**Hand-over after the visit to the indoor-film group**

They film weddings, workshops and shop interiors, an arm's length from people. They want a ready-built quadcopter from our catalogue: four 2-inch propellers, each in a duct, run from a 14.8 V four-cell pack. We expect to sell 1,000 a year.

What they need:
- Nothing that spins may touch what the craft bumps sideways.
- At most 140 mm long and wide over everything that sticks out, to fit their case.
- 85 g without pack. With pack and camera it must stay under 250 g, for the light class.
- It carries a 30 g action camera and a 60 g pack (about 60 x 30 mm, strapped on).
- 2 N of thrust from each rotor at full throttle.
- The action camera stays on when the craft stops at 50 g, which is 15 N forward.
- The nose takes a 20 N push straight back.
- The pilot's camera tilts from level to 30 degrees up, set by hand.
- A customer changes propellers and guard with one key and no soldering.

What it must fit:
- Pilot's camera: analog, 14 mm case, M2 threads in its sides.
- Action camera: two 3 mm fingers, M3 cross bolt.
- Video transmitter: four M2 holes, 25.5 mm square. It works at 5.8 GHz, the radio link at 2.4 GHz.
- Pack: XT30 plug. Strap: 10 mm wide.

It flies indoors and outdoors in dry weather, 0 to 35 °C, for a few minutes at a time, many packs a day.

Cost aim: 130 euros a craft for parts, labour and tooling, with the tooling spread over the first two years.

We solder, tune and test by hand in our own workshop. Outside we can call on circuit board houses, foundries, turners and millers, moulders, sheet cutters, sheet-metal and spring shops, powder and filament printers, platers, and the usual hobby wholesalers.

**Design reasoning**

### What the flight asks for

The flying mass decides the hover. With 101 g of craft (summed below), 60 g of pack and 30 g of camera it is 191 g, so each rotor carries 0.191 × 9.81 / 4 = 0.47 N. At 2 N a rotor, thrust is 4.3 times the weight.

The other loads are 15 N forward on the action camera's mount and 20 N on the nose. Near people, the blade tips need a wall all round.

### Where the rotors go

| Choice | Taken | Alternative | Why it loses |
|---|---|---|---|
| Rotors | under the plate | above it | A 60 x 30 mm pack has its corners 17.7 mm from the rotor axes, inside the 25.5 mm blade radius. It would need stilts. |
| Rotor pitch | 65 mm | 61 mm | The gap between the lips at the side posts shrinks from 6.9 to 1.9 mm, too little for a 3.5 mm post. |
| Guard | one moulding | four printed rings | A mould at an assumed 10,000 euros adds 5 euros to each of 2,000 craft. Four printed rings cost more and need joints. |
| Main plate | glass-epoxy, 3 mm | carbon, 2.5 mm | Carbon is stronger in the hand, but the sheet costs several times as much, and it conducts where motor wires lie against it. |
| Soft mounts | nylon | TPU | TPU damps better. Nylon holds the cameras' aim when clamped, and powder printing needs no supports. |

With the rotors below, the deck is free for pack and camera, and the guard doubles as landing gear. From the floor up, the propeller hub starts at 7.4 mm, the motor's mounting face is at 23.5 and the deck at 26.5.

### Closing the ring round the blades

The bore is 53.4 mm for a 51 mm propeller, which leaves 1.2 mm at the tips. A straight throat opens into a 60.2 mm lip that ends in a stiffening bead. Two rings side by side measure 65 + 60.2 = 125.2 mm.

The guard is polycarbonate, for toughness. Moulding asks for 1 degree of draft, 1.1 mm ring walls and pockets in the thick webs. Four tabs, 6.6 mm tall, are the feet.

### Motor against propeller

Ideal power for 2 N through a 51 mm disc is 2^1.5 / √(2 × 1.2 × 0.00204) = 40 W. If blades this small make good half of what they take, the shaft needs 80 W, or 14 mN·m at 55,000 rpm.

A 1205 motor gives 1.74 mN·m an ampere, so 16 mN·m at 9 A. Its 5,500 rpm/V gives 81,400 rpm unloaded at 14.8 V; 55,000 takes 10 V and leaves 4.8 V for losses at 9 A, to be confirmed on one rotor. There is no reducer. Thrust pushes the rotor cap up against the lower of two ball bearings.

Four motors at 9 A make 36 A, but the XT30 plug takes 30 at its peak, so the board limits the sum.

### A plate that doesn't sing

In flight an arm sees little: 2 N × 20.5 mm on a 6 x 3 mm section (9 mm³) is 4.6 MPa. A hand sets the sheet and its thickness: 50 N on one motor puts 50 × 20.5 / 9 = 114 MPa into its arm, and more at the corners. Phenolic can't be relied on there, and a cracked arm can drop the craft on someone. Glass-epoxy with its weave along the arms bears about 300 MPa, for some 5 g more. That is 2.6 times the plain stress, as room for the corners; a 2.5 mm sheet, at 50 × 20.5 / 6.25 = 164 MPa, would leave only 1.8 times.

The rotors hover at roughly 55,000 × √(0.47 / 2) = 26,700 rpm, or 445 Hz. The troublesome plate mode, estimated at 500 Hz in 3 mm phenolic, lies higher in this stiffer sheet and is still to be measured: see the second weak spot.

### Squeezing a camera between two ducts

At the camera's pivot the lips come within 7 mm of the centreline, while camera and cheeks are 17.6 mm wide. The two front lips are therefore notched down to 11 mm above the floor. The plate has a 14.8 mm bay for the 14 mm case. Small stops on the guard end the tilt at about 29 degrees.

The action camera's fork has three 3 mm lugs with 3.1 mm gaps. The 15 N acts 12.7 mm above the deck and lifts the rear screw with 15 × 12.7 / 33.9 = 5.6 N.

### What each piece is made of

| Piece | Material | Process | What that asks of the shape |
|---|---|---|---|
| Main plate, 3 mm | glass-epoxy (FR4) | drilled and routed | rounded inside corners, weave along the arms |
| Belly plate, 1.5 mm | phenolic laminate | drilled and routed | rounded inside corners |
| Guard | polycarbonate | injection moulded | draft, even walls |
| Five posts, two shorter nose posts | aluminium 6061-T6 | turned, tapped, anodised | plain 3.5 mm bar |
| Cheeks, fork, tail mount, dipole holder | PA12 | powder printed | clearance where one slips over a post |
| Battery pad | rubber gel sheet | die-cut | one outline, one hole |
| Main board | FR4 | etched and populated | parts within 33 mm square |

Motors, propellers, the pilot's camera, radios, antennas, strap, plug and screws are bought.

### Current, signals and air

One board holds flight controller and speed controllers, which saves a second board and its wiring. It hangs in silicone grommets under the plate, with the transmitter below it on the same screws. The transmitter sits between the four ducts, the board just above their lips.

Motor wires run taped under the arms. The battery leads rise through the rear left window. The video coax goes down the tail mount's bore. Signal wires stay outside the blade circles, and none reaches the guard or belly plate.

### Building it upside down

1. Screw the motors under the plate. Add pad, board screws and strap.
2. Turn the plate on its back. Fit the board and spacers, then solder motors and battery lead in plain sight.
3. Add receiver, fork, tail mount and posts, then antenna, capacitor and transmitter.
4. Push on the camera with its cheeks, and the dipole holder.
5. Screw on guard, belly plate and, last, propellers.

All 44 screws are M2 with a 1.5 mm key. For service, seven screws free belly plate and guard, and two free each propeller. The posts are tapped from both ends and the threads don't meet in phase, so the short nose posts get M2x6 from below.

### Verdicts

| Target | Verdict |
|---|---|
| Nothing spinning touches sideways | Missed: the ring stands all round the tips, but a bump can press it against them. See the first weak spot. The motor bells rise above the lips, 22 mm inside them, out of a wall's reach but not a twig's. Each bell needs a fixed sleeve down to lip height, with a heat test. Its bore and its hold have to be worked out on the motor that is still to be found. |
| 140 mm | Met: 125.2 wide, 127.7 long including the dipole holder |
| 85 g without pack | Missed: plates 21, guard 11, posts and fasteners 15, motors 28, propellers 3, board 4, camera and radio 10, mounts 4, strap and supply 5 = 101 g. Lighter motors would cost thrust: will the film group take 101 g, plus what the ring walls and bell sleeves add? |
| Under 250 g flying | Met: 191 g. This margin is why the 1205 motors and the 3 mm plate stay. |
| 2 N a rotor | Missed with all four at full throttle: the 30 A limit holds the total to about 7 N, or 1.8 N each. One rotor alone is to be tested. A more efficient motor and propeller have to be found, which make 2 N on less than 30 / 4 = 7.5 A, since transmitter and camera draw on the same 30. |
| 15 N on action camera | To be tested: 5.6 N at the rear screw, against an estimated 13 to 43 N of lasting clamp. A camera whose weight sits above its bolt pulls harder. |
| 20 N on nose | To be tested: if the six posts under the main plate share it evenly, 3.3 N × 5.25 mm / 3.76 mm³ = 5 MPa in each |
| Tilt 0 to 30 degrees | Level: met, the case's underside is at 11.25 mm, over lips cut to 11. 30 up: missed by about 1 degree. The case's lower front edge would be 2.4 cos 30 + 6.7 sin 30 = 5.43 mm ahead of the pivot, but the stops stand at 5.34. They must move 0.1 mm forward. |
| 30 g camera and 60 g pack | To be tested in flight: about 7 N of thrust against 1.9 N of weight |
| 0 to 35 °C, many packs a day | To be tested: board heat and screw clamp, both below. Flight time isn't shown: a hover at about 4 A takes 67 mAh a minute, to be set against the pack's capacity. |
| Cameras, transmitter, plug and strap fit | Met for the pilot's camera (14 mm between cheeks, M2 screws), plug (XT30) and strap (10 mm in 12.5 mm slots). Not shown for the action camera: its 3 mm fingers get 3.1 mm gaps, but powder printing strays by some 0.3 mm, so the gaps must be resized after a trial print. A transmitter fits only if its harness socket is set in about 3 mm from the board's edge; otherwise its plug meets the guard's lip. |
| One key, no soldering | Met for the propellers: two screws each, 1.5 mm key. The guard is to be tested, since a post may turn with its screw and need holding; such a post must be keyed to the plate. |
| 130 euros | Not costed: parts, labour and tooling have to be summed before release. Glass-epoxy and phenolic sheet, both cheaper than carbon, a single mould and bought motors serve it. |

Weak spots:
- About 8 N on the open arc of a rear ring closes the tip gap, by estimate. A flat wall also meets the front lips about 4 mm before the nose bar. Blades that hit a ring can splinter near people, so the ring walls must be stiffer: thickness to be worked out, then bump-tested with the propellers running.
- The main plate's glass-epoxy is stiffer than phenolic. It lifts the plate mode from 500 Hz towards full throttle's 55,000 / 60 = 917 Hz, so the mode has to be measured in this sheet.
- The board loses an estimated 8.5 W and depends on the propellers' air. Its temperature has to be measured in flight, and it mustn't run long on the bench. The processor can't surely tell a hover from the ground, so heat never stops the motors: the controller is set to refuse arming while the board is hot and to warn on the video, and it keeps the transmitter turned down until arming.
- Plastic under the screws creeps, and in hard frost the clamp may vanish. Dry nylon patches keep those screws in; liquid lock would crack the polycarbonate.

Open points, not yet in the model that follows:
- Holding up release: ring walls, bell sleeves, motor, propeller, the fork's gaps and the cost sum.
- To be settled before the mould is ordered: the weight, the ring walls, the tilt stops and the propeller.

design.py (build123d, millimetres) builds the pieces and their assembly, and ends with product, the parts list, where each made piece names the folder of its shop programs. Its other words: bodies: what moves as one, the first standing still; joins: how the copies of a body hold; joints: a tree, each at 0 in the pose drawn; stops: copies that meet at the end of a range; cables: drawn only; order: each copy with the way it comes from, and how far; show: about six seconds of the product at work; yearly: how many are made in a year; spec: the ratings, loads, sizes and flows of such a product; drives: what moves each axis; tools: tool points with their payload; balances: it walks, flies, swims or balances. Part 1 of 2:

FILE: design.py
"""2-inch ducted pusher quadcopter, 4S, analog video. The nose points to -y, the aircraft's left is +x."""
import functools
import math

from build123d import *


# ---- Layout
MOTOR_XY = 32.5  # each rotor axis from both centre lines
MOTOR_REACH = MOTOR_XY * math.sqrt(2)
UNDER_Z = 23.5
PLATE_T = 3
DECK_Z = UNDER_Z + PLATE_T
INNER_POST, NOSE_X, NOSE_Y, TAIL_Y = 24.7, 9, -56, 47.3
STACK_PITCH = 25.5  # standard whoop board pattern, turned 45 degrees
STACK_R = STACK_PITCH / math.sqrt(2)
M2, M2_CLEAR = 2, 2.2
HEAD_D, HEAD_H, KEY_AF = 3.5, 1.7, 1.5
NUT_AF, NUT_H, NUT_COLLAR = 4, 1.6, 0.6  # ISO 10511 nylon-insert nut

# ---- Main plate
ARM_W, BRACE_W, EYE_R = 6, 5.4, 2.5
MOTOR_PCD, MOTOR_PAD, CLIP_RELIEF_D = 9, 11, 4  # standard 9 mm motor face
CENTRE_HOLE_D, SPARE_PITCH = 11.5, 16
SLOT_AT, SLOT_L, SLOT_W = 14.6, 12.5, 2
BAY_HALF, BAY_Y, PLATE_TAIL_Y = 7.4, -41.4, 31.5
BELLY_T, BELLY_WAIST, BELLY_WINDOW_AT, BELLY_WINDOW = 1.5, 12.4, 10.8, (5, 13)
SMALL_STACK = 20  # with the 25.5 pattern, spare holes for a digital video unit

# ---- Guard
RING_Z, WEB_Z, LIP_Z, FLARE_Z = 6.6, 13, 13.8, 10
BORE_R, RING_WALL, LIP_R, LIP_LAND = 26.7, 1.1, 30.1, 0.6
HOOP_Z = 12.4  # the lip ends in a bead, which stiffens the ring against a bump
DRAFT = 1
WEB_APEX, WEB_R = 48.5, 33
BOSS_D, POCKET_ROOF, WELL_D, WELL_ROOF = 5.9, 1.2, 3.9, 1.5
NOSE_FRONT, NOSE_BACK, NOSE_BACK_R, TILT_STOP_X = -58.2, -54.2, 24, 4.7
FOOT_TOP_W, FOOT_TIP_W = 11.6, 7.6
NOTCH_Z, NOTCH_FROM, NOTCH_SPAN = 11, 16, 21  # the front lips are cut down beside the camera
POST_D, POST_L = 3.5, UNDER_Z - WEB_Z
CHEEK_FLOOR, HOLDER_FLOOR = 1.2, PLATE_T  # clamped between post and guard, so that the printed sleeves need no tight fit
NOSE_POST_L = POST_L - CHEEK_FLOOR

# ---- Motor 1205, bought wound, bonded and balanced; heights from its mounting face
BASE_T, LOBE_D, BASE_HUB_D = 2.5, 3.4, 6.4
TUBE_D, STEP_D = 5.5, 3.2
CORE_D, CORE_H, CORE_TOP, TEETH, TOOTH_W = 12, 5, -3.9, 9, 1.1
CORE_END = CORE_TOP - CORE_H
END_TURN, COIL_ROOM = 1, 0.5
SHAFT_D, BEARING_D, BEARING_W, BEARING_SINK = 1.5, 4, 2, 0.1  # ball bearing 681X ZZ
BELL_D, BELL_BORE, BELL_TOP, BELL_END = 15.8, 14.6, -3.3, -10.5
MAGNETS, MAGNET_T, MAGNET_ARC, COMB_H = 12, 1.1, 24, 1.2  # north and south inward in turn, spaced by the cap's comb
CAP_RECESS_D, CAP_FLOOR, CAP_FACE = 12.8, -10.1, -12.1
CAP_RIM_T, CAP_HUB_D, CAP_BOSS_D, CAP_TABS, CAP_TAB_W = 0.5, 8.6, 2.15, 10, 1.8
VENTS, VENT_R, VENT_W, VENT_ARC = 6, 5.3, 1.8, 24
GLUE_GAP = 0.04
SHIM_T, CLIP_D, CLIP_T, GROOVE_D, GROOVE_W, GROOVE_Z = 0.3, 3.25, 0.3, 1.2, 0.5, 0.05  # E-clip DIN 6799 1.2
SHAFT_TOP, SHAFT_END, SHAFT_CHAMFER = 1.2, -15.8, 0.15

# ---- Propeller 51 mm, four blades, 2 inch pitch, bought; standard hub: 1.5 bore, two M2 holes 5 apart
PROP_D, BLADES, HUB_D, HUB_H, HUB_SCREWS = 51, 4, 8.6, 4, 5
BLADE_ROWS = [  # station, leading edge y and z, trailing edge y and z, thickness
    (2.6, 2.4, 3.1, -2.2, 0.8, 1.1),
    (6.5, 4.4, 4.2, -1.9, 0.2, 0.9),
    (10.5, 6.0, 5.1, -2.2, -0.2, 0.75),
    (14, 6.1, 4.9, -2.8, 0, 0.65),
    (19, 3.8, 4.3, -4.2, 0.9, 0.55),
    (26, -0.4, 3.3, -5.8, 1.6, 0.4),
]
AEROFOIL = [(0, 0, 1.15), (0.3, 1.4, 1.35), (0.65, 1.5, 0.8), (1, 0, 0.3)]  # control points: share of the chord, of the camber, of the thickness
CAMBER = 0.04
ROTORS = {  # side, end, hand (+1 anticlockwise from above), angle at rest
    "front left": (1, -1, -1, -4),
    "front right": (-1, -1, 1, 33),
    "rear left": (1, 1, 1, -26),
    "rear right": (-1, 1, -1, 20),
}

# ---- Camera, standard 14 mm nano case
CAM_W, CAM_FRONT, CAM_BACK, LENS_D, LENS_REACH = 14, 2.4, 5, 11.6, 8.8
CAM_Y, CAM_Z, CAM_TILT, CAM_TILT_MOST = -48.5, (UNDER_Z + WEB_Z) / 2, 18, 30
SLEEVE_D, SLEEVE_BORE, CHEEK_H, CHEEK_T, EAR_R = 5.8, POST_D + 0.3, 10.2, 1.8, 3.2

# ---- Printed mounts
MOUNT_T = 2
RIB = 0.4  # rise of the ribs across the fork's and the tail mount's ramps
LUG_T, LUG_GAP, LUG_ROOT = 3, 3.1, 0.8  # three-lug M3 fork for an action camera's 3 mm fingers
LUG_PITCH = LUG_T + LUG_GAP
LUG_R, LUG_Y, LUG_H, LUG_HOLE, LUG_BACK = 4, -35.2, 8.7, 3.2, -30.2
MAST_Y, MAST_Z, MAST_LEAN, STEM_D, COLLAR_D, COLLAR_H = 41.7, DECK_Z + 9.7, 26, 3.2, 5.6, 3
STEM_IN, STEM_OUT, NECK_D, NECK_H, DOME_D, DOME_H, DOME_SEAM = 12, 13, 5.4, 4, 16, 11.6, 3
SLIT_W, SLIT_L = 0.8, 5  # long enough for the cable tie to close jaws of nylon
COLLAR_GRIP, STEM_WAY = 0.08, 3.5  # only the slit collar grips the stem; the coax and its straight plug pass down the same bore
DIPOLE_Y, DIPOLE_Z, DIPOLE_L, DIPOLE_D = 63.5, 13, 49, 1.3
HOLDER_TOP, HOLDER_X, HOLDER_T, HOLDER_EYE = 19, 11.4, 2.6, DIPOLE_D - 0.2  # the eyes squeeze the dipole's soft sleeve
HOLDER_ARM = 2.3  # slim enough to spring back onto the guard's lips in a knock

# ---- Battery seat
PAD_W, PAD_T, PAD_HOLE_D, PAD_NOTCH_AT, PAD_NOTCH_W, PAD_EAR_R = 27.2, 2.5, 12.5, 11.6, 4.2, 1.3
STRAP_W, STRAP_T, BUCKLE_WIRE = 10, 1.3, 1.5
SEAM_AT, SEAM_W, SEAM_DEPTH = 3.7, 0.4, 0.2
BUCKLE_Y, BUCKLE_Z, BUCKLE_SPAN, BUCKLE_SLOPE = -9.3, 36.5, 9, 27

# ---- Electronics
BOARD_W, BOARD_T, BOARD_Z, BOARD_CORNER = 33, 1.6, 18.7, 4.9
GROMMET_D, GROMMET_BELOW, GROMMET_HOLE, GROMMET_MOUTH, GROMMET_SQUEEZE = 4.5, 1.6, 3, 2, 0.2
PAD_ROW, PHASE_PADS, PHASE_HOLE = 15.1, (-7.9, -4, -0.1), 1.1  # along each edge of the board
BATTERY_ROW, BATTERY_PADS, BATTERY_HOLE = 14.5, (3.7, 8.3), 2.2
CAPACITOR_ROW, CAPACITOR_PADS = 11.6, (2.9, 5.2)  # lands under the board
SOCKET_AT = 6.3
SPACER_Z = BOARD_Z - GROMMET_BELOW + GROMMET_SQUEEZE
VTX_W, VTX_T, VTX_SPACER = 30, 1, 5
VTX_Z = SPACER_Z - VTX_SPACER - VTX_T  # it hangs on the main board's screws
VTX_SOCKET_ROW, VTX_SOCKET_AT, VTX_SOCKET = 10, 3, (6, 4.2, 2.9)  # four-way JST SH, set in so that its plug clears the guard's lip
HARNESS_PLUG = (5, 2, 2.8)  # the part of a mated JST SH plug that stands out of its socket
VTX_MOUTH = VTX_SOCKET_ROW + VTX_SOCKET[1] / 2
MMCX_X, MMCX_Y, MMCX_W, MMCX_PLUG = -4.5, 12, 3.6, 5
RX_SIZE, RX_Y = (11, 12, 3), -33.2  # under the main plate
RX_Z = UNDER_Z - RX_SIZE[2]
CAPACITOR_D, CAPACITOR_L, CAPACITOR_Y = 6.3, 11, 29.7
LOOM_AT, LOOM_SIZE = 28.5, (11, 7, 2)
TAPE_Y, TAPE_SIZE = -31, (3.5, 4.5, 2)  # holds the camera's wires under the receiver
PLUG_W, PLUG_H, PLUG_L, PLUG_PINS, PLUG_SLEEVE = 10.2, 5.2, 10.5, 5, 7  # XT30 male
PLUG_AT = Plane((38.7, 18.9, 44), x_dir=(0.52, 0.85, 0.04), z_dir=(0.72, -0.46, 0.52))

ON_FLOOR = (Align.CENTER, Align.CENTER, Align.MIN)
HANGING = (Align.CENTER, Align.CENTER, Align.MAX)
MOTOR_SPOTS = [(a * MOTOR_XY, b * MOTOR_XY) for a, b, _, _ in ROTORS.values()]
NOSE_SPOTS = [(NOSE_X, NOSE_Y), (-NOSE_X, NOSE_Y)]
MAST = Location((0, MAST_Y, MAST_Z), (-MAST_LEAN, 0, 0))


def polar(radius, angle):
    return radius * math.cos(math.radians(angle)), radius * math.sin(math.radians(angle))


def cross(radius):
    """Four places on the axes: left, rear, right, front."""
    return [(radius, 0), (0, radius), (-radius, 0), (0, -radius)]


def square(pitch):
    return [(a * pitch / 2, b * pitch / 2) for a, b in ((1, 1), (-1, 1), (-1, -1), (1, -1))]


def both_sides(half):
    """A half outline (x, y, corner radius) and its mirror image."""
    return half + [(-x, y, r) for x, y, r in reversed(half) if x]


def outline(corners):
    """A face through corners (x, y, radius), each rounded by its own radius."""
    with BuildSketch() as sketch:
        with BuildLine():
            Polyline([c[:2] for c in corners], close=True)
        make_face()
        for x, y, radius in corners:
            if radius:
                fillet(sketch.vertices().sort_by_distance((x, y, 0))[0], radius)
    face = sketch.face()
    return face if face.normal_at().Z > 0 else -face


def lathed(profile, arc=360):
    """A solid turned about z from corners (radius, z)."""
    with BuildPart() as part:
        with BuildSketch(Plane.XZ):
            with BuildLine():
                Polyline(profile, close=True)
            make_face()
        revolve(axis=Axis.Z, revolution_arc=arc)
    return part.part


def ribbed(foot, head):
    """Corners (y, z) of a ramp that climbs in ribs."""
    count = round((head[1] - foot[1]) / RIB)
    run, rise = (head[0] - foot[0]) / count, (head[1] - foot[1]) / count
    return [(foot[0] + run * (k + tread), foot[1] + rise * k) for k in range(count) for tread in (0, 1)] + [head]


# ---------------------------------------------------------------- frame
def plate_outline():
    m, arm, brace = MOTOR_XY, ARM_W / math.sqrt(2), BRACE_W / math.sqrt(2)
    pad = MOTOR_PAD / math.sqrt(2)
    return both_sides([
        (0, PLATE_TAIL_Y, 0), (5, PLATE_TAIL_Y, 1.5), (8, 29.2, 3), (m - pad + 1.5, m + 1.5, 3),
        (m, m + pad, 2.3), (m + pad, m, 2.3), (m, m - pad, 3), (m - 6, m - 6 - arm, 10),
        (10.6, 10.6 - arm, 8), (INNER_POST + 2.4, 1.6, 2), (INNER_POST + 2.4, -1.6, 2), (10.6, arm - 10.6, 8),
        (m - 6, 6 + arm - m, 10), (m, pad - m, 3), (m + pad, -m, 2.3), (m, -m - pad, 3),
        (m - 6, -m - 6 - brace, 10), (NOSE_X, NOSE_Y - brace, EYE_R), (NOSE_X - brace, NOSE_Y, EYE_R),
        (BAY_HALF, NOSE_Y + 2.6, 1.5), (BAY_HALF, BAY_Y, 1.5),
    ])


def plate_windows():
    """The openings between the left arms and their braces."""
    m, arm, brace = MOTOR_XY, ARM_W / math.sqrt(2), BRACE_W / math.sqrt(2)
    apex = m - (arm + brace) / 2
    return [
        [(9.6, 9.6 + arm, 1.5), (26.2, 26.2 + arm, 1), (8.2, 24.3, 1.5)],
        [(9.6, -9.6 - arm, 1.5), (9.6, -30, 20), (11.2, 11.2 - 2 * m + brace, 1.5), (apex, -apex - arm, 8.5)],
    ]


def plate_holes():
    """Every M2 clearance hole."""
    motors = [(x + a, y + b) for x, y in MOTOR_SPOTS for a, b in cross(MOTOR_PCD / 2)]
    return motors + cross(INNER_POST) + cross(STACK_R) + NOSE_SPOTS + square(SPARE_PITCH)


@functools.cache
def make_main_plate():
    edge = outline(plate_outline())
    windows = [outline([(side * x, y, r) for x, y, r in w]) for w in plate_windows() for side in (1, -1)]
    with BuildPart() as plate:
        with BuildSketch():
            add(edge)
            add(windows, mode=Mode.SUBTRACT)
            Circle(CENTRE_HOLE_D / 2, mode=Mode.SUBTRACT)
            with PolarLocations(SLOT_AT, 4):
                SlotOverall(SLOT_L, SLOT_W, rotation=90, mode=Mode.SUBTRACT)
        extrude(amount=PLATE_T)
        with Locations(*MOTOR_SPOTS):
            Hole(CLIP_RELIEF_D / 2)
        with Locations(*plate_holes()):
            Hole(M2_CLEAR / 2)
    return plate.part


def belly_outline():
    tip, waist = INNER_POST + 5.6, BELLY_WAIST
    return both_sides([(0, tip, 3), (waist, waist, 24), (tip, 0, 3), (waist, -waist, 24), (0, -tip, 3)])


BELLY_HOLES = cross(INNER_POST) + cross(STACK_R) + square(SMALL_STACK)


@functools.cache
def make_belly_plate():
    """Ties the guard's four inner bosses and shields the transmitter from the ground, but lets the air at it."""
    edge = outline(belly_outline())
    with BuildPart() as plate:
        with BuildSketch():
            add(edge)
            Circle(CENTRE_HOLE_D / 2, mode=Mode.SUBTRACT)
            with PolarLocations(BELLY_WINDOW_AT, 4):
                SlotOverall(*BELLY_WINDOW[::-1], rotation=90, mode=Mode.SUBTRACT)
        extrude(amount=BELLY_T)
        with Locations(*BELLY_HOLES):
            Hole(M2_CLEAR / 2)
    return plate.part


def post(length):
    with BuildPart() as part:
        Cylinder(POST_D / 2, length, align=ON_FLOOR)
        chamfer(part.edges().filter_by(GeomType.CIRCLE), 0.15)
        Hole(M2 / 2)
    return part.part


def make_post():
    return post(POST_L)


def make_nose_post():
    return post(NOSE_POST_L)


# ---------------------------------------------------------------- guard
def lean(height):
    return height * math.tan(math.radians(DRAFT))


def duct_wall(offset):
    """Foot and head of the duct's straight part, offset from its bore."""
    return (BORE_R + offset, RING_Z), (BORE_R + offset + lean(FLARE_Z - RING_Z), FLARE_Z)


@functools.cache
def duct():
    """One ring: a straight throat under a bell mouth."""
    (bore_foot, bore_head), (skin_foot, skin_head) = duct_wall(0), duct_wall(RING_WALL)
    with BuildPart() as ring:
        with BuildSketch(Plane.XZ):
            with BuildLine():
                bore = Line(bore_foot, bore_head)
                TangentArc(bore_head, (LIP_R - LIP_LAND, LIP_Z), tangent=bore % 1)
                Polyline((LIP_R - LIP_LAND, LIP_Z), (LIP_R, LIP_Z), (LIP_R, WEB_Z), (LIP_R - lean(WEB_Z - HOOP_Z), HOOP_Z))
                skin = Line(skin_foot, skin_head)
                TangentArc(skin_head, (LIP_R - lean(WEB_Z - HOOP_Z), HOOP_Z), tangent=skin % 1)
                Line(bore_foot, skin_foot)
            make_face()
        revolve(axis=Axis.Z)
    return ring.part


@functools.cache
def duct_room():
    """The inside of a ring, as far as the middle of its wall."""
    foot, head = duct_wall(RING_WALL / 2)
    return lathed([(0, RING_Z), foot, head, (BORE_R + 1.2, 11.8), (BORE_R + 2.4, WEB_Z), (BORE_R + 2.4, LIP_Z + 1), (0, LIP_Z + 1)])


def drafted_round(radius, hollow=False):
    """A boss from the webs' top to their foot, or the room that a curved web leaves free."""
    slim = lean(WEB_Z - RING_Z) * (-1 if hollow else 1)
    return lathed([(0, RING_Z), (radius - slim, RING_Z), (radius, WEB_Z), (0, WEB_Z)])


def core_pocket(mouth):
    """A drafted pocket in a web, open below."""
    depth = WEB_Z - RING_Z - POCKET_ROOF
    with BuildPart() as pocket:
        with BuildSketch(Plane.XY.offset(RING_Z)):
            add(mouth)
        with BuildSketch(Plane.XY.offset(RING_Z + depth)):
            add(mouth)
            offset(amount=-lean(depth))
        loft(ruled=True)
    return pocket.part


def landing_foot():
    tab = outline(both_sides([(FOOT_TOP_W, RING_Z + 1, 0), (FOOT_TOP_W, RING_Z, 0), (FOOT_TOP_W / 2, RING_Z, 4), (FOOT_TIP_W / 2, 0, 2)]))
    wall = lathed([(BORE_R, RING_Z), (BORE_R + lean(RING_Z), 0), (BORE_R + RING_WALL - lean(RING_Z), 0), (BORE_R + RING_WALL, RING_Z)])
    with BuildPart() as foot:
        with BuildSketch(Plane.YZ):
            add(tab)
        extrude(amount=LIP_R)
        add(Rot(0, 0, 180) * wall, mode=Mode.INTERSECT)
    return foot.part


def inner_bridge():
    """Joins two rings under an inner post."""
    outer, inner, boss = drafted_round(9, True), drafted_round(16, True), drafted_round(BOSS_D / 2)
    pockets = [core_pocket(outline([(INNER_POST + x, s * y, 0.5) for x, y in ((-1.2, 3), (1.7, 3), (3.1, 5.3), (-2.5, 6.9))])) for s in (1, -1)]
    with BuildPart() as bridge:
        with Locations((INNER_POST + 0.5, 0, RING_Z)):
            Box(10, 17, WEB_Z - RING_Z, align=ON_FLOOR)
        add(Pos(INNER_POST + 2.2 + 9, 0) * outer, mode=Mode.SUBTRACT)
        add(Pos(INNER_POST - 1.9 - 16, 0) * inner, mode=Mode.SUBTRACT)
        add(Pos(INNER_POST, 0) * boss)
        add(pockets, mode=Mode.SUBTRACT)
    return bridge.part


def outer_web():
    """The curved band between two rings."""
    slim, half = lean(WEB_Z - RING_Z), RING_WALL / 2 + 0.1
    band = lathed([(WEB_R - half + slim, RING_Z), (WEB_R + half - slim, RING_Z), (WEB_R + half, WEB_Z), (WEB_R - half, WEB_Z)], 64)
    return Pos(WEB_APEX + WEB_R, 0) * Rot(0, 0, 180 - 32) * band


def nose_bar():
    back, boss = drafted_round(NOSE_BACK_R, True), drafted_round(BOSS_D / 2)
    gussets = [core_pocket(outline([(s * 12, NOSE_FRONT + 1.1, 0.5), (s * 20.5, NOSE_FRONT + 1.1, 0.4), (s * 12.2, -51.2, 0.5)])) for s in (1, -1)]
    most = math.radians(CAM_TILT_MOST)
    stop_y = CAM_Y - (CAM_FRONT + (CAM_Z - LIP_Z) * math.sin(most)) / math.cos(most)
    channel = core_pocket(RectangleRounded(5.4, 1.9, 0.6))
    with BuildPart() as bar:
        with BuildSketch(Plane.XY.offset(WEB_Z)):
            with Locations((0, NOSE_FRONT)):
                Rectangle(50, 9, align=(Align.CENTER, Align.MIN))
        extrude(amount=RING_Z - WEB_Z, taper=DRAFT)
        add(Pos(0, NOSE_BACK + NOSE_BACK_R) * back, mode=Mode.SUBTRACT)
        with Locations(*NOSE_SPOTS):
            add(boss)
        with Locations((3.2, NOSE_Y - 0.2), (-3.2, NOSE_Y - 0.2)):
            add(channel, mode=Mode.SUBTRACT)
        add(gussets, mode=Mode.SUBTRACT)
        with Locations((TILT_STOP_X, stop_y, WEB_Z), (-TILT_STOP_X, stop_y, WEB_Z)):  # the camera's upper stop
            Box(1.8, 2, LIP_Z - WEB_Z, align=(Align.CENTER, Align.MAX, Align.MIN))
    return bar.part


def camera_reliefs():
    """Room for the tilting camera: a notch in each front lip"""
    notch = lathed([(BORE_R - 1, NOTCH_Z), (LIP_R + 0.3, NOTCH_Z), (LIP_R + 0.3, LIP_Z + 1), (BORE_R - 1, LIP_Z + 1)], NOTCH_SPAN)
    saddle = Pos(0, NOSE_Y, CAM_Z) * Rot(90, 0, 0) * Cylinder(LENS_D / 2 + 0.3, 6)
    return [
        Pos(-MOTOR_XY, -MOTOR_XY) * Rot(0, 0, -NOTCH_FROM - NOTCH_SPAN) * notch,
        Pos(MOTOR_XY, -MOTOR_XY) * Rot(0, 0, 180 + NOTCH_FROM) * notch,
        saddle,
    ]


WELL_SPOTS = NOSE_SPOTS + [(0, TAIL_Y)]  # their screws sink into the bosses


@functools.cache
def make_guard():
    ring, room, foot, bridge, web = duct(), duct_room(), landing_foot(), inner_bridge(), outer_web()
    bar, boss, reliefs = nose_bar(), drafted_round(BOSS_D / 2), camera_reliefs()
    well = lathed([(0, RING_Z), (WELL_D / 2, RING_Z), (WELL_D / 2 - lean(WEB_Z - RING_Z - WELL_ROOF), WEB_Z - WELL_ROOF), (0, WEB_Z - WELL_ROOF)])
    hole = drafted_round(M2_CLEAR / 2, hollow=True)
    with BuildPart() as guard:
        with PolarLocations(0, 4):
            add(bridge)
        with PolarLocations(0, 3, angular_range=270):
            add(web)
        add(bar)
        add(Pos(0, TAIL_Y) * boss)
        with Locations(*MOTOR_SPOTS):
            add(room, mode=Mode.SUBTRACT)
        with PolarLocations(MOTOR_REACH, 4, start_angle=45):
            add(ring)
            add(foot)
        add(reliefs, mode=Mode.SUBTRACT)
        with Locations(*WELL_SPOTS):
            add(well, mode=Mode.SUBTRACT)
        with Locations(*cross(INNER_POST), *WELL_SPOTS):
            add(hole, mode=Mode.SUBTRACT)
    return guard.part


# ---------------------------------------------------------------- motor
def base_outline():
    tip, half = MOTOR_PCD / 2 + LOBE_D / 2, LOBE_D / 2
    nose, root = half - 0.1, 2.4
    return both_sides([(half, tip, nose), (half, half, root), (tip, half, nose), (tip, -half, nose), (half, -half, root), (half, -tip, nose)])


@functools.cache
def make_motor_base():
    star = outline(base_outline())
    with BuildPart() as base:
        with BuildSketch():
            add(star)
        extrude(amount=-BASE_T)
        Cylinder(BASE_HUB_D / 2, -CORE_TOP, align=HANGING)
        Cylinder(TUBE_D / 2, -CORE_END, align=HANGING)
        Hole(STEP_D / 2)
        Cylinder(BEARING_D / 2, BEARING_W + BEARING_SINK, align=HANGING, mode=Mode.SUBTRACT)
        with Locations((0, 0, CORE_END)):
            Cylinder(BEARING_D / 2, BEARING_W, align=ON_FLOOR, mode=Mode.SUBTRACT)
        ends = base.edges().filter_by(GeomType.CIRCLE).filter_by(lambda e: e.radius in (BEARING_D / 2, TUBE_D / 2)).group_by(Axis.Z)
        chamfer(ends[0] + ends[-1], 0.15)
        with Locations(*cross(MOTOR_PCD / 2)):
            Hole(M2 / 2)
    return base.part


@functools.cache
def make_stator_core():
    """Stack of 0.2 mm laminations, epoxy coated."""
    shoe_arc = 30
    shoe = lathed([(CORE_D / 2 - 0.5, CORE_END), (CORE_D / 2, CORE_END), (CORE_D / 2, CORE_TOP), (CORE_D / 2 - 0.5, CORE_TOP)], shoe_arc)
    with BuildPart() as core:
        with BuildSketch(Plane.XY.offset(CORE_END)):
            Circle(TUBE_D / 2 + 0.55)
            with PolarLocations(0, TEETH):
                Rectangle(CORE_D / 2 - 0.3, TOOTH_W, align=(Align.MIN, Align.CENTER))
            Circle((TUBE_D + GLUE_GAP) / 2, mode=Mode.SUBTRACT)
        extrude(amount=CORE_H)
        with PolarLocations(0, TEETH, start_angle=-shoe_arc / 2):
            add(shoe)
    return core.part


@functools.cache
def make_stator_winding():
    """Nine coils, and the crossovers that join them."""
    with BuildPart() as coil:
        for radius, width, rise in ((3.45, 2.1, END_TURN - 0.35), (4.5, 2.95, END_TURN), (5.25, 3, END_TURN - 0.3)):
            with BuildSketch(Plane.YZ.offset(radius)):
                with Locations((0, CORE_TOP - CORE_H / 2)):
                    RectangleRounded(width, CORE_H + 2 * rise, 0.42 * width)
        loft()
        with Locations((0, 0, CORE_END)):
            Box(CORE_D, TOOTH_W, CORE_H, align=ON_FLOOR, mode=Mode.SUBTRACT)
    crossover = lathed([(3.4, CORE_TOP + 0.1), (3.75, CORE_TOP + 0.1), (3.75, CORE_TOP + 0.4), (3.4, CORE_TOP + 0.4)])
    with BuildPart() as winding:
        with PolarLocations(0, TEETH):
            add(coil.part)
        add(crossover)
    return winding.part


def washer(bore, outside, height):
    with BuildPart() as part:
        Cylinder(outside / 2, height, align=ON_FLOOR)
        Hole(bore / 2)
    return part.part


RACE_R, BALL_R, BALL_TRACK = 1.075, 0.32, 1.27


def make_bearing_outer_ring():
    land, shield, sink = 1.65, RACE_R + 0.04, 0.15
    body = lathed([(BEARING_D / 2, 0), (BEARING_D / 2, BEARING_W), (land, BEARING_W), (land, BEARING_W - sink), (shield, BEARING_W - sink), (shield, sink), (land, sink), (land, 0)])
    with BuildPart() as ring:
        add(body)
        with Locations((0, 0, BEARING_W / 2)):
            Torus(BALL_TRACK, BALL_R - 0.02)
    return ring.part


def make_bearing_inner_ring():
    with BuildPart() as ring:
        Cylinder(RACE_R, BEARING_W, align=ON_FLOOR)
        Hole(SHAFT_D / 2)
        with Locations((0, 0, BEARING_W / 2)):
            Torus(BALL_TRACK, BALL_R, mode=Mode.SUBTRACT)
    return ring.part


def make_shaft():
    with BuildPart() as shaft:
        with BuildSketch(Plane.XY.offset(SHAFT_END)):
            Circle(SHAFT_D / 2)
        extrude(amount=SHAFT_TOP - SHAFT_END)
        chamfer(shaft.edges().filter_by(GeomType.CIRCLE), SHAFT_CHAMFER)
        with BuildSketch(Plane.XY.offset(GROOVE_Z)):
            Circle(SHAFT_D)
            Circle(GROOVE_D / 2, mode=Mode.SUBTRACT)
        extrude(amount=GROOVE_W, mode=Mode.SUBTRACT)
    return shaft.part


def make_shim():
    return washer(SHAFT_D + 0.05, 2.4, SHIM_T)


def make_clip():
    with BuildPart() as clip:
        with BuildSketch():
            Circle(CLIP_D / 2)
            Circle(GROOVE_D / 2, mode=Mode.SUBTRACT)
            Polygon((0, -0.5), (0.5, -0.5), (1.7, -0.8), (1.7, 0.8), (0.5, 0.5), (0, 0.5), align=None, mode=Mode.SUBTRACT)
        extrude(amount=CLIP_T)
    return clip.part


def cap_profile():
    """Its boss bears on the lower bearing, which sets the room over the coils; the ring is pressed on its spigot."""
    spigot, recess, boss, trough = BELL_BORE / 2, CAP_RECESS_D / 2, CAP_BOSS_D / 2, CORE_END - END_TURN - COIL_ROOM
    return [
        (SHAFT_D / 2, CAP_FACE), (CAP_HUB_D / 2, CAP_FACE), (spigot, BELL_END - CAP_RIM_T), (spigot, CORE_END), (recess, CORE_END), (recess, trough),
        (HUB_SCREWS / 2 + 1.4, trough), (HUB_SCREWS / 2 + 1.1, CAP_FLOOR), (boss, CAP_FLOOR), (boss, CORE_END), (SHAFT_D / 2, CORE_END),
    ]


HUB_SPOTS = [(0, HUB_SCREWS / 2), (0, -HUB_SCREWS / 2)]


@functools.cache
def make_rotor_cap():
    blank, front, back = lathed(cap_profile()), CAP_RECESS_D / 2 + 0.1, BELL_BORE / 2 - 0.1
    tooth = lathed([(front, CORE_END), (back, CORE_END), (back, CORE_END + COMB_H), (front, CORE_END + COMB_H)], 360 / MAGNETS - MAGNET_ARC)
    with BuildPart() as cap:
        add(blank)
        with PolarLocations(0, MAGNETS, start_angle=MAGNET_ARC):
            add(tooth)
        with BuildSketch(Plane.XY.offset(BELL_END)):
            with PolarLocations(BELL_D / 2 - 0.1, CAP_TABS):
                Rectangle(1, CAP_TAB_W, align=(Align.MAX, Align.CENTER))
        extrude(amount=-CAP_RIM_T)
        with BuildSketch(Plane.XY.offset(CAP_FLOOR)):
            with PolarLocations(0, VENTS):
                SlotArc(Edge.make_circle(VENT_R, start_angle=-VENT_ARC / 2, end_angle=VENT_ARC / 2), VENT_W)
        extrude(amount=CAP_FACE - CAP_FLOOR, mode=Mode.SUBTRACT)
        with Locations(*HUB_SPOTS):
            Hole(M2 / 2, depth=-CAP_FACE)
    return cap.part


def make_rotor_ring():
    with BuildPart() as ring:
        with BuildSketch(Plane.XY.offset(BELL_END)):
            Circle(BELL_D / 2)
            Circle(BELL_BORE / 2, mode=Mode.SUBTRACT)
        extrude(amount=BELL_TOP - BELL_END)
        chamfer(ring.edges().filter_by(GeomType.CIRCLE).group_by(SortBy.RADIUS)[-1], 0.2)
    return ring.part


def make_magnet():
    back = (BELL_BORE - GLUE_GAP) / 2
    return lathed([(back - MAGNET_T, CORE_END), (back, CORE_END), (back, CORE_TOP), (back - MAGNET_T, CORE_TOP)], MAGNET_ARC)


# ---------------------------------------------------------------- propeller
def blade(hand):
    """Cambered sections with a round nose and a fine tail."""
    with BuildPart() as part:
        for station, y0, z0, y1, z1, thick in BLADE_ROWS:
            nose, chord = Vector(hand * y0, z0), Vector(hand * (y1 - y0), z1 - z0)
            normal = Vector(chord.Y, -chord.X).normalized() * hand
            back, face = ([nose + chord * along + normal * (arch * CAMBER * chord.length + side * full * thick / 2) for along, arch, full in AEROFOIL] for side in (1, -1))
            with BuildSketch(Plane.YZ.offset(station)):
                with BuildLine():
                    Bezier(nose, *back)
                    Line(back[-1], face[-1])
                    Bezier(*face[::-1], nose)
                make_face()
        loft()
        Cylinder(PROP_D / 2, 4 * HUB_H, rotation=(0, 0, 180), mode=Mode.INTERSECT)
    return part.part


@functools.cache
def propeller(hand):
    one = blade(hand)
    with BuildPart() as prop:
        with BuildSketch():
            Circle(HUB_D / 2)
        extrude(amount=HUB_H, taper=1)
        with PolarLocations(0, BLADES):
            add(one)
        Hole(SHAFT_D / 2)
        with Locations(*HUB_SPOTS):
            Hole(M2_CLEAR / 2)
    return prop.part


def make_propeller_ccw():
    return propeller(1)


def make_propeller_cw():
    return propeller(-1)


# ---------------------------------------------------------------- camera and mounts
@functools.cache
def make_camera_case():
    """About its pivot, looking along -y."""
    with BuildPart() as case:
        with BuildSketch(Plane.XZ.offset(-CAM_BACK)):
            RectangleRounded(CAM_W, CAM_W, 2)
        extrude(amount=CAM_FRONT + CAM_BACK)
        chamfer(case.faces().sort_by(Axis.Y)[-1].edges() + case.faces().sort_by(Axis.Y)[0].edges(), 0.3)
        with BuildSketch(Plane.XZ.offset(CAM_FRONT)):
            Circle(4.8)
        extrude(amount=1.6)
        with BuildSketch(Plane.XZ.offset(CAM_FRONT)):
            Circle(4)
        extrude(amount=LENS_REACH - CAM_FRONT - 2)
        with BuildSketch(Plane.XZ.offset(LENS_REACH - 2.4)):
            Circle(LENS_D / 2)
        extrude(amount=2.4)
        chamfer(case.faces().sort_by(Axis.Y)[0].edges(), 0.25)
        with BuildSketch(Plane.XZ.offset(LENS_REACH)):
            Circle(LENS_D / 2 - 0.8)
        extrude(amount=-1, mode=Mode.SUBTRACT)
        with Locations((0, CAM_BACK, 0)):
            Box(5, 2.5, 3, align=(Align.CENTER, Align.MIN, Align.CENTER))
        with Locations(Plane.YZ.offset(CAM_W / 2), Plane.ZY.offset(CAM_W / 2)):
            Cylinder(M2 / 2, 3, align=HANGING, mode=Mode.SUBTRACT)
    return case.part


def make_camera_lens():
    glass = LENS_D / 2 - 0.8
    with BuildPart() as lens:
        with BuildSketch():
            with BuildLine():
                Polyline((0, 0.35 - LENS_REACH), (0, 1 - LENS_REACH), (glass, 1 - LENS_REACH), (glass, 0.6 - LENS_REACH))
                RadiusArc((glass, 0.6 - LENS_REACH), (1.6, -LENS_REACH), 20)
                Polyline((1.6, -LENS_REACH), (1.1, 0.35 - LENS_REACH), (0, 0.35 - LENS_REACH))
            make_face()
        revolve(axis=Axis.Y)
    return lens.part


@functools.cache
def make_camera_cheek_left():
    """About its post's axis, from the guard's top."""
    inner, pivot, height = CAM_W / 2 - NOSE_X, CAM_Y - NOSE_Y, CAM_Z - WEB_Z
    with BuildPart() as cheek:
        with BuildSketch():
            Circle(SLEEVE_D / 2)
            Polygon((inner, 0), (2.4, 0), (0.4, 3.9), (inner, 3.9), align=None)
        extrude(amount=CHEEK_H)
        with BuildSketch(Plane.YZ.offset(inner)):
            Polygon((3, 0.8), (pivot + 0.9, height - EAR_R + 0.15), (pivot + 0.9, height + EAR_R - 0.15), (3, CHEEK_H - 0.6), align=None)
            with Locations((pivot, height)):
                Circle(EAR_R)
                Circle(M2_CLEAR / 2, mode=Mode.SUBTRACT)
        extrude(amount=CHEEK_T)
        with Locations((0, 0, CHEEK_H)):
            CounterBoreHole(M2_CLEAR / 2, SLEEVE_BORE / 2, CHEEK_H - CHEEK_FLOOR)
    return cheek.part


def make_camera_cheek_right():
    return mirror(make_camera_cheek_left(), about=Plane.YZ)


def lug_profile(ramp):
    """A fork lug's side view; ramp: the corners of its foot, from the front."""
    front, back = polar(LUG_R, 145), polar(LUG_R, 25)
    front, back = (LUG_Y + front[0], LUG_H + front[1]), (LUG_Y + back[0], LUG_H + back[1])
    with BuildSketch() as side:
        with BuildLine():
            Polyline(back, (LUG_BACK, LUG_H - 2.4), (LUG_BACK, 1), (ramp[0][0], 1), *ramp, front)
            ThreePointArc(front, (LUG_Y, LUG_H + LUG_R), back)
        make_face()
        with Locations((LUG_Y, LUG_H)):
            Circle(LUG_HOLE / 2, mode=Mode.SUBTRACT)
    return side.sketch


@functools.cache
def make_camera_fork():
    sole = outline(both_sides([
        (0, -INNER_POST + 3.1, 2.7), (7, -26.5, 0.5), (8.8, -36, 20), (NOSE_X + 2.7, NOSE_Y - 2.6, 2.2),
        (NOSE_X - 2.5, NOSE_Y - 2.6, 2.2), (NOSE_X - 2.5, -44.3, 6),
    ]))
    knee = (LUG_Y - 6.2, 5.3)
    outer, middle = lug_profile(ribbed((-49.4, MOUNT_T), knee)), lug_profile([(-44.2, MOUNT_T), knee])
    with BuildPart() as fork:
        with BuildSketch(Plane.YZ):
            add(middle)
        extrude(amount=1.5 * LUG_PITCH, both=True)
        with BuildSketch(Plane.XZ.offset(-LUG_Y)):
            with Locations((0, MOUNT_T)), GridLocations(LUG_PITCH, 0, 4, 1):
                RectangleRounded(LUG_GAP, 2 * LUG_H, LUG_ROOT, align=(Align.CENTER, Align.MIN))
        extrude(amount=2 * LUG_H, both=True, mode=Mode.SUBTRACT)
        for x in (-LUG_PITCH, LUG_PITCH):
            with BuildSketch(Plane.YZ.offset(x)):
                add(outer)
            extrude(amount=LUG_T / 2, both=True)
        with BuildSketch():
            add(sole)
        extrude(amount=LUG_H + LUG_R + 1, mode=Mode.INTERSECT)
        with BuildSketch():
            add(sole)
        extrude(amount=MOUNT_T)
        with Locations(*NOSE_SPOTS, (0, -INNER_POST)):
            Hole(M2_CLEAR / 2)
    return fork.part


@functools.cache
def make_tail_mount():
    mast = Plane(Pos(0, 0, -DECK_Z) * MAST)
    sole = outline(both_sides([(0, INNER_POST - 3.6, 2.6), (5.5, 28, 0.5), (2.3, TAIL_Y + 2.6, 2.2)]))
    root = outline(both_sides([(3.2, 27.8, 0), (4.6, 30.5, 0), (3.3, 40.5, 0), (1.8, 43.2, 0)]))
    crown = outline(both_sides([(2, -3.3, 0), (3.3, -1.6, 0), (3.3, 1.6, 0), (1.8, 3.1, 0)]))
    keel = outline([(33.2, 0, 0), (33.2, -6.4, 4), (40.3, -6.4, 0), (40.3, 0, 0)])
    ribs = outline([(y, z, 0) for y, z in ribbed((28.1, MOUNT_T + 0.3), (36.2, 7.9))] + [(36.2, 9, 0), (28.1, 9, 0)])
    with BuildPart() as mount:
        with BuildSketch():
            add(sole)
        extrude(amount=MOUNT_T)
        with BuildSketch(Plane.XY.offset(MOUNT_T)):
            add(root)
        with BuildSketch(mast.offset(-COLLAR_H)):
            add(crown)
        loft(ruled=True)
        with BuildSketch(Plane.YZ):
            add(ribs)
        extrude(amount=COLLAR_D, both=True, mode=Mode.SUBTRACT)
        with BuildSketch(Plane.YZ):
            add(keel)
        extrude(amount=3.1, both=True)
        with Locations(mast):
            Cylinder(COLLAR_D / 2, COLLAR_H + 1, align=HANGING)
            Cylinder((STEM_D - COLLAR_GRIP) / 2, COLLAR_H, align=HANGING, mode=Mode.SUBTRACT)
            with Locations((0, 0, -COLLAR_H)):
                Cylinder(STEM_WAY / 2, 2 * STEM_IN, align=HANGING, mode=Mode.SUBTRACT)
            Box(2 * COLLAR_D, SLIT_W, SLIT_L, align=HANGING, mode=Mode.SUBTRACT)
        with Locations((0, INNER_POST), (0, TAIL_Y)):
            Hole(M2_CLEAR / 2)
    return mount.part


@functools.cache
def make_dipole_holder():
    """About the tail post's axis, from the guard's top."""
    y, z, top = DIPOLE_Y - TAIL_Y, DIPOLE_Z - WEB_Z, HOLDER_TOP - WEB_Z
    lug = outline([(y - 5, top, 0), (y - 2.6, top, 0), (y + 5.2, z - 3.2, 3.1), (y - 4, z - 3.2, 1.5)])
    end, slant = y - 2.6, HOLDER_ARM * math.sqrt(2)
    with BuildPart() as holder:
        with BuildSketch(Plane.XY.offset(1)):
            Polygon((0, end - HOLDER_X), (0, end - HOLDER_X - slant), (HOLDER_X + HOLDER_T, end + HOLDER_T - slant), (HOLDER_X + HOLDER_T, end), (HOLDER_X, end), align=None)
        extrude(amount=top - 1)
        with BuildSketch(Plane.YZ.offset(HOLDER_X)):
            add(lug)
            with Locations((y, z)):
                Circle(HOLDER_EYE / 2, mode=Mode.SUBTRACT)
        extrude(amount=HOLDER_T)
        mirror(about=Plane.YZ)
        Cylinder(SLEEVE_D / 2, top, align=ON_FLOOR)
        with Locations((0, 0, top)):
            CounterBoreHole(M2_CLEAR / 2, SLEEVE_BORE / 2, top - HOLDER_FLOOR)
    return holder.part


# ---------------------------------------------------------------- antennas
def make_antenna_stem():
    with BuildPart() as stem:
        with BuildSketch(Plane.XY.offset(-STEM_IN)):
            Circle(STEM_D / 2)
        extrude(amount=STEM_IN + STEM_OUT + NECK_H)
        chamfer(stem.edges().sort_by(Axis.Z)[0], 0.4)
    return stem.part


def make_antenna_dome():
    floor = STEM_OUT + NECK_H
    with BuildPart() as dome:
        with BuildSketch(Plane.XY.offset(floor)):
            Circle(DOME_D / 2)
        extrude(amount=DOME_H)
        fillet(dome.edges().filter_by(GeomType.CIRCLE), 1.6)
        with BuildSketch(Plane.XY.offset(floor + DOME_SEAM)):
            Circle(DOME_D)
            Circle(DOME_D / 2 - 0.2, mode=Mode.SUBTRACT)
        extrude(amount=0.25, mode=Mode.SUBTRACT)
        with BuildSketch(Plane.XY.offset(STEM_OUT)):
            Circle(NECK_D / 2)
            Circle(STEM_D / 2, mode=Mode.SUBTRACT)
        extrude(amount=NECK_H)
        fillet(dome.edges().filter_by(GeomType.CIRCLE).filter_by(lambda e: abs(e.radius - NECK_D / 2) < 0.01).sort_by(Axis.Z)[-1], 1.2)
    return dome.part


def make_cable_tie():
    with BuildPart() as tie:
        with BuildSketch():
            Circle(COLLAR_D / 2 + 0.7)
        extrude(amount=1.8)
        with PolarLocations(COLLAR_D / 2 + 0.9, 1, start_angle=35):
            Box(2.2, 2.8, 2.4, align=ON_FLOOR)
        Hole(COLLAR_D / 2)
    return tie.part


def make_dipole():
    with BuildPart() as dipole:
        with BuildSketch(Plane.YZ):
            Circle(DIPOLE_D / 2)
        extrude(amount=DIPOLE_L / 2, both=True)
        with BuildSketch(Plane.YZ):
            SlotOverall(3.2, 2.2)
        extrude(amount=4.5, both=True)
        with BuildSketch(Plane.XZ):
            Circle(1)
        extrude(amount=5)
    return dipole.part


# ---------------------------------------------------------------- battery seat
def pad_outline():
    """A square with a round-ended notch on each diagonal."""
    half, side, end = PAD_W / 2, PAD_NOTCH_W / math.sqrt(2), (PAD_NOTCH_AT - PAD_NOTCH_W / 2) / math.sqrt(2)
    root = PAD_NOTCH_W / 2 - 0.1
    corner = [(half, half - side, PAD_EAR_R), (end + side / 2, end - side / 2, root), (end - side / 2, end + side / 2, root), (half - side, half, PAD_EAR_R)]
    return [(x * c - y * s, x * s + y * c, r) for c, s in cross(1) for x, y, r in corner]


def make_battery_pad():
    edge = outline(pad_outline())
    with BuildPart() as pad:
        with BuildSketch():
            add(edge)
        extrude(amount=PAD_T)
        Hole(PAD_HOLE_D / 2)
    return pad.part


def strap_band(path, thickness):
    """The side view of a band along corners (y, z, radius)."""
    sides = [[], []]
    for k, (y, z, radius) in enumerate(path):
        here = Vector(y, z)
        come, go = (here - Vector(*path[max(k - 1, 0)][:2])), (Vector(*path[min(k + 1, len(path) - 1)][:2]) - here)
        come, go = (come if come.length else go).normalized(), (go if go.length else come).normalized()
        mitre = Vector(-come.Y - go.Y, come.X + go.X) * (thickness / 2 / (1 + come.dot(go)))
        for side, way in zip(sides, (1, -1)):
            corner = here + mitre * way
            side.append((corner.X, corner.Y, radius and radius - way * math.copysign(thickness / 2, come.cross(go).Z)))
    return outline(sides[0] + sides[1][::-1])


def make_strap():
    """From the buckle down through the front slot, up through the rear one, through the buckle and back on itself; a seam runs along each edge."""
    under = UNDER_Z - STRAP_T / 2
    path = [
        (BUCKLE_Y - 0.9, BUCKLE_Z - 0.9, 0), (-SLOT_AT, 30, 6), (-SLOT_AT, under, 0.8), (SLOT_AT, under, 0.8), (SLOT_AT, 39, 9),
        (-5, 44.6, 11), (-16.5, 36.2, 8), (-27, 35.4, 3.8), (-27, 44, 4.6), (-5, 49.4, 45), (17.5, 42.2, 0),
    ]
    band, sewn = strap_band(path, STRAP_T), strap_band(path, STRAP_T - 2 * SEAM_DEPTH)
    pile = outline([(-14, 46.3, 0), (-11, 41, 0), (-3, 43.2, 0), (7, 41.2, 0), (11.5, 43.9, 0), (-3, 47.6, 0)])
    with BuildPart() as strap:
        with BuildSketch(Plane.YZ):
            add(band)
        extrude(amount=STRAP_W / 2, both=True)
        for x in (SEAM_AT, -SEAM_AT):
            with BuildSketch(Plane.YZ.offset(x)):
                add(band)
                add(sewn, mode=Mode.SUBTRACT)
            extrude(amount=SEAM_W / 2, both=True, mode=Mode.SUBTRACT)
        with BuildSketch(Plane.YZ):
            with Locations((BUCKLE_Y, BUCKLE_Z)):
                Circle(BUCKLE_WIRE / 2 + 1)
        extrude(amount=STRAP_W / 2, both=True)
        with Locations((0, BUCKLE_Y, BUCKLE_Z)):
            Cylinder(BUCKLE_WIRE / 2, STRAP_W, rotation=(0, 90, 0), mode=Mode.SUBTRACT)
        with BuildSketch(Plane.YZ):
            add(pile)
        extrude(amount=STRAP_W / 2 - 0.5, both=True)
        with BuildSketch(Plane.XY.offset(41.3)):
            with Locations((0, path[-1][0] - STRAP_W / 2 - 0.3)):
                Rectangle(STRAP_W + 2, STRAP_W, align=(Align.CENTER, Align.MIN))
                Circle(STRAP_W / 2 + 0.05, mode=Mode.SUBTRACT)
        extrude(amount=6, mode=Mode.SUBTRACT)
    return strap.part


def make_buckle():
    with BuildPart() as buckle:
        with BuildLine() as wire:
            half = STRAP_W / 2 + 2
            FilletPolyline((half, 0), (half, -BUCKLE_SPAN), (-half, -BUCKLE_SPAN), (-half, 0), radius=1.9, close=True)
        with BuildSketch(Plane.YZ):
            Circle(BUCKLE_WIRE / 2)
        sweep(path=wire.line)
    return buckle.part


# ---------------------------------------------------------------- electronics
def make_main_board():
    """Flight controller and four speed controllers; the grommets slip into its open corners."""
    with BuildPart() as board:
        with BuildSketch() as blank:
            Rectangle(BOARD_W, BOARD_W)
            chamfer(blank.vertices(), BOARD_CORNER)
            with PolarLocations(STACK_R, 4, start_angle=45):
                Rectangle(GROMMET_D, GROMMET_MOUTH, align=(Align.MIN, Align.CENTER), mode=Mode.SUBTRACT)
        extrude(amount=BOARD_T)
        with GridLocations(STACK_PITCH, STACK_PITCH, 2, 2):
            Hole(GROMMET_HOLE / 2)
        with PolarLocations(PAD_ROW, 4), Locations(*[(0, pad) for pad in PHASE_PADS]):
            Hole(PHASE_HOLE / 2)
        with Locations(*[(BATTERY_ROW, pad) for pad in BATTERY_PADS]):
            Hole(BATTERY_HOLE / 2)
    return board.part


def make_grommet():
    """From the board's underside."""
    bore, neck, rim, top = M2 / 2 + 0.05, GROMMET_HOLE / 2, GROMMET_D / 2, UNDER_Z - BOARD_Z
    return lathed([
        (bore, -GROMMET_BELOW), (rim - 0.4, -GROMMET_BELOW), (rim, 0.4 - GROMMET_BELOW), (rim, 0), (neck, 0), (neck, BOARD_T),
        (rim, BOARD_T), (rim, top - 0.4), (rim - 0.4, top), (bore, top),
    ])

def make_transmitter():
    """Board, antenna socket with its MMCX plug toward the tail, and harness socket with its plug."""
    with BuildPart() as unit:
        with BuildSketch():
            RectangleRounded(VTX_W, VTX_W, (VTX_W - STACK_PITCH) / 2)
        extrude(amount=VTX_T)
        with GridLocations(STACK_PITCH, STACK_PITCH, 2, 2):
            Hole(M2_CLEAR / 2)
        with Locations(Rot(0, 0, -45) * Pos(MMCX_X, MMCX_Y, VTX_T + MMCX_W / 2) * Rot(-90, 0, 0)):
            Box(MMCX_W, MMCX_W, MMCX_W, align=HANGING)
            Cylinder(STEM_D / 2, MMCX_PLUG, align=ON_FLOOR)
        with Locations((VTX_SOCKET_AT, -VTX_SOCKET_ROW, VTX_T)):
            Box(*VTX_SOCKET, align=ON_FLOOR)
        with Locations((VTX_SOCKET_AT, -VTX_MOUTH, VTX_T)):
            Box(*HARNESS_PLUG, align=(Align.CENTER, Align.MAX, Align.MIN))
        with Locations((-12, 2, VTX_T), (12, -3, VTX_T), (-5, -12, VTX_T)):
            Box(4, 4, 1.8, align=ON_FLOOR)
    return unit.part


def make_transmitter_shield():
    with BuildPart() as can:
        with BuildSketch(Plane.XY.offset(VTX_T)):
            RectangleRounded(18, 14, 1)
        extrude(amount=2)
    return can.part


def make_spacer():
    """Threaded: it sets the grommet's squeeze, and the nut under the transmitter locks it."""
    with BuildPart() as spacer:
        with BuildSketch():
            RegularPolygon(NUT_AF / 2, 6, major_radius=False)
        extrude(amount=VTX_SPACER)
        Hole(M2 / 2)
    return spacer.part


def make_receiver():
    with BuildPart() as unit:
        Box(*RX_SIZE, align=ON_FLOOR)
        fillet(unit.edges().filter_by(Axis.Y), 1)
    return unit.part


def make_capacitor():
    with BuildPart() as can:
        Cylinder(CAPACITOR_D / 2, CAPACITOR_L, rotation=(0, 90, 0))
        fillet(can.edges().filter_by(GeomType.CIRCLE), 0.5)
    return can.part


def tape(length, width, height):
    with BuildPart() as sleeve:
        with BuildSketch(Plane.YZ):
            with Locations((0, -height / 2)):
                RectangleRounded(width, height, 0.7)
                RectangleRounded(width - 0.7, height - 0.7, 0.4, mode=Mode.SUBTRACT)
        extrude(amount=length / 2, both=True)
    return sleeve.part


def make_loom_sleeve():
    return tape(*LOOM_SIZE)


def make_harness_tape():
    return tape(*TAPE_SIZE)


PIN_SPOTS = [(PLUG_PINS / 2, 0), (-PLUG_PINS / 2, 0)]


def make_plug_housing():
    """Its mouth at z = 0; the keyed side is minus. A waist for the fingers lies ahead of the rib at its back."""
    def section(inset):
        w, h = PLUG_W / 2 - inset, PLUG_H / 2 - inset
        return outline([(w, h, 0.5), (0.7 * h - w, h, 1), (-w, 0.4 * h, 1), (-w, -0.4 * h, 1), (0.7 * h - w, -h, 1), (w, -h, 0.5)])

    shell, waist, mouth = section(0), section(0.3), section(0.6)
    with BuildPart() as plug:
        extrude(waist, amount=-PLUG_L)
        extrude(shell, amount=2.6 - PLUG_L)
        extrude(Pos(0, 0, -PLUG_L) * shell, amount=1)
        extrude(mouth, amount=-6, mode=Mode.SUBTRACT)
        with Locations(*PIN_SPOTS):
            Hole(1, depth=PLUG_L)
    return plug.part


def make_plug_pin():
    with BuildPart() as pin:
        with Locations((0, 0, -1)):
            Cylinder(1, PLUG_L + 1, align=HANGING)
        fillet(pin.edges().sort_by(Axis.Z)[-1], 0.5)
        Box(0.3, 3, 4.5, align=HANGING, mode=Mode.SUBTRACT)
        Box(3, 0.3, 4.5, align=HANGING, mode=Mode.SUBTRACT)
    return pin.part


def make_plug_sleeve():
    return lathed([(1, -PLUG_L), (1.5, -PLUG_L), (1.5, -PLUG_L - 3), (1.35, -PLUG_L - PLUG_SLEEVE), (1.15, -PLUG_L - PLUG_SLEEVE), (1.15, -PLUG_L - 2), (1, -PLUG_L - 2)])


# ---------------------------------------------------------------- fasteners
@functools.cache
def screw(length):
    """M2 socket screw with a low, round head."""
    with BuildPart() as part:
        Cylinder(HEAD_D / 2, HEAD_H, align=ON_FLOOR)
        fillet(part.edges().sort_by(Axis.Z)[-1], 0.7)
        Cylinder(M2 / 2, length, align=HANGING)
        chamfer(part.edges().sort_by(Axis.Z)[0], 0.24)
        with BuildSketch(Plane.XY.offset(HEAD_H)):
            RegularPolygon(KEY_AF / 2, 6, major_radius=False)
        extrude(amount=-1.1, mode=Mode.SUBTRACT)
    return part.part


def make_nut():
    with BuildPart() as nut:
        with BuildSketch():
            RegularPolygon(NUT_AF / 2, 6, major_radius=False)
            Circle(M2 / 2, mode=Mode.SUBTRACT)
        extrude(amount=NUT_H)
        with BuildSketch(Plane.XY.offset(NUT_H)):
            Circle(NUT_AF / 2 - 0.1)
            Circle(M2 / 2, mode=Mode.SUBTRACT)
        extrude(amount=NUT_COLLAR)
    return nut.part


# ---------------------------------------------------------------- places
STATORS = [Location((x, y, UNDER_Z)) for x, y in MOTOR_SPOTS]
BELLS = [at * Rot(0, 0, angle) for at, (_, _, _, angle) in zip(STATORS, ROTORS.values())]
BEARINGS = [at * Pos(0, 0, z) for at in STATORS for z in (-BEARING_W - BEARING_SINK, CORE_END)]
HUBS = [at * Pos(0, 0, CAP_FACE - HUB_H) for at in BELLS]
ARMS = [math.degrees(math.atan2(y, x)) for x, y in MOTOR_SPOTS]
CAMERA = Location((0, CAM_Y, CAM_Z), (-CAM_TILT, 0, 0))
BOARD = Location((0, 0, BOARD_Z), (0, 0, 45))
VTX = Location((0, 0, VTX_Z), (0, 0, 45))
PLUG = Location(PLUG_AT)
UPWARD = Rot(180, 0, 0)
MOUNT_SCREWS = NOSE_SPOTS + [(0, -INNER_POST), (0, INNER_POST)]

if __name__ == "__main__":
    post_, nut, spacer, grommet, sleeve = make_post(), make_nut(), make_spacer(), make_grommet(), make_loom_sleeve()
    outer_ring, inner_ring, shaft, shim, clip = make_bearing_outer_ring(), make_bearing_inner_ring(), make_shaft(), make_shim(), make_clip()
    rotor_ring, magnet, pin, pin_sleeve = make_rotor_ring(), make_magnet(), make_plug_pin(), make_plug_sleeve()
    assembly = Compound(children=[
        Pos(0, 0, UNDER_Z) * make_main_plate(),  # Main plate-1
        Pos(0, 0, 0) * make_guard(),  # Guard-1
        Pos(0, 0, RING_Z - BELLY_T) * make_belly_plate(),  # Belly plate-1
        *[Pos(x, y, WEB_Z) * post_ for x, y in cross(INNER_POST)],  # Post
        Pos(0, TAIL_Y, WEB_Z + HOLDER_FLOOR) * post_,  # Post-5
        *[Pos(x, y, WEB_Z + CHEEK_FLOOR) * make_nose_post() for x, y in NOSE_SPOTS],  # Nose post
        *[at * make_motor_base() for at in STATORS],  # Motor base
        *[at * make_stator_core() for at in STATORS],  # Stator core
        *[at * make_stator_winding() for at in STATORS],  # Stator winding
        *[at * outer_ring for at in BEARINGS],  # Bearing outer ring
        *[at * inner_ring for at in BEARINGS],  # Bearing inner ring
        *[at * shaft for at in BELLS],  # Shaft
        *[at * make_rotor_cap() for at in BELLS],  # Rotor cap
        *[at * rotor_ring for at in BELLS],  # Rotor ring
        *[at * Rot(0, 0, 360 / MAGNETS * k) * magnet for at in BELLS for k in range(MAGNETS)],  # Magnet
        *[at * Pos(0, 0, -BEARING_SINK) * shim for at in STATORS],  # Shim
        *[at * Pos(0, 0, GROOVE_Z + GROOVE_W - CLIP_T - 0.03) * clip for at in STATORS],  # Clip
        *[at * make_propeller_cw() for at in (HUBS[0], HUBS[3])],  # Propeller CW
        *[at * make_propeller_ccw() for at in (HUBS[1], HUBS[2])],  # Propeller CCW
        *[at * Pos(x, y) * UPWARD * screw(6) for at in HUBS for x, y in HUB_SPOTS],  # Propeller screw
        *[at * Pos(x, y, PLATE_T) * screw(5) for at in STATORS for x, y in cross(MOTOR_PCD / 2)],  # Motor screw
        *[Rot(0, 0, arm) * Pos(LOOM_AT, 0, UNDER_Z) * sleeve for arm in ARMS],  # Loom sleeve
        CAMERA * make_camera_case(),  # Camera case-1
        CAMERA * make_camera_lens(),  # Camera lens-1
        Pos(NOSE_X, NOSE_Y, WEB_Z) * make_camera_cheek_left(),  # Camera cheek left-1
        Pos(-NOSE_X, NOSE_Y, WEB_Z) * make_camera_cheek_right(),  # Camera cheek right-1
        *[Location((s * (CAM_W / 2 + CHEEK_T), CAM_Y, CAM_Z), (0, s * 90, 0)) * screw(4) for s in (1, -1)],  # Camera screw
        Pos(0, 0, DECK_Z) * make_camera_fork(),  # Camera fork-1
        Pos(0, 0, DECK_Z) * make_tail_mount(),  # Tail mount-1
        MAST * make_antenna_stem(),  # Antenna stem-1
        MAST * make_antenna_dome(),  # Antenna dome-1
        MAST * Pos(0, 0, -COLLAR_H) * make_cable_tie(),  # Cable tie-1
        Pos(0, TAIL_Y, WEB_Z) * make_dipole_holder(),  # Dipole holder-1
        Pos(0, DIPOLE_Y, DIPOLE_Z) * make_dipole(),  # Dipole-1
        Pos(0, 0, DECK_Z) * make_battery_pad(),  # Battery pad-1
        Pos(0, 0, 0) * make_strap(),  # Strap-1
        Location((0, BUCKLE_Y, BUCKLE_Z), (-BUCKLE_SLOPE, 0, 0)) * make_buckle(),  # Buckle-1
        BOARD * make_main_board(),  # Main board-1
        *[Pos(x, y, BOARD_Z) * grommet for x, y in cross(STACK_R)],  # Grommet
        *[Pos(x, y, DECK_Z) * screw(18) for x, y in cross(STACK_R)],  # Board screw
        VTX * make_transmitter(),  # Transmitter-1
        VTX * make_transmitter_shield(),  # Transmitter shield-1
        *[Pos(x, y, VTX_Z + VTX_T) * spacer for x, y in cross(STACK_R)],  # Spacer
        *[Pos(x, y, VTX_Z) * UPWARD * nut for x, y in cross(STACK_R)],  # Nut
        Pos(0, RX_Y, RX_Z) * make_receiver(),  # Receiver-1
        Location((0, TAPE_Y, RX_Z), (0, 0, 90)) * make_harness_tape(),  # Harness tape-1
        Pos(0, CAPACITOR_Y, UNDER_Z - CAPACITOR_D / 2) * make_capacitor(),  # Capacitor-1
        PLUG * make_plug_housing(),  # Plug housing-1
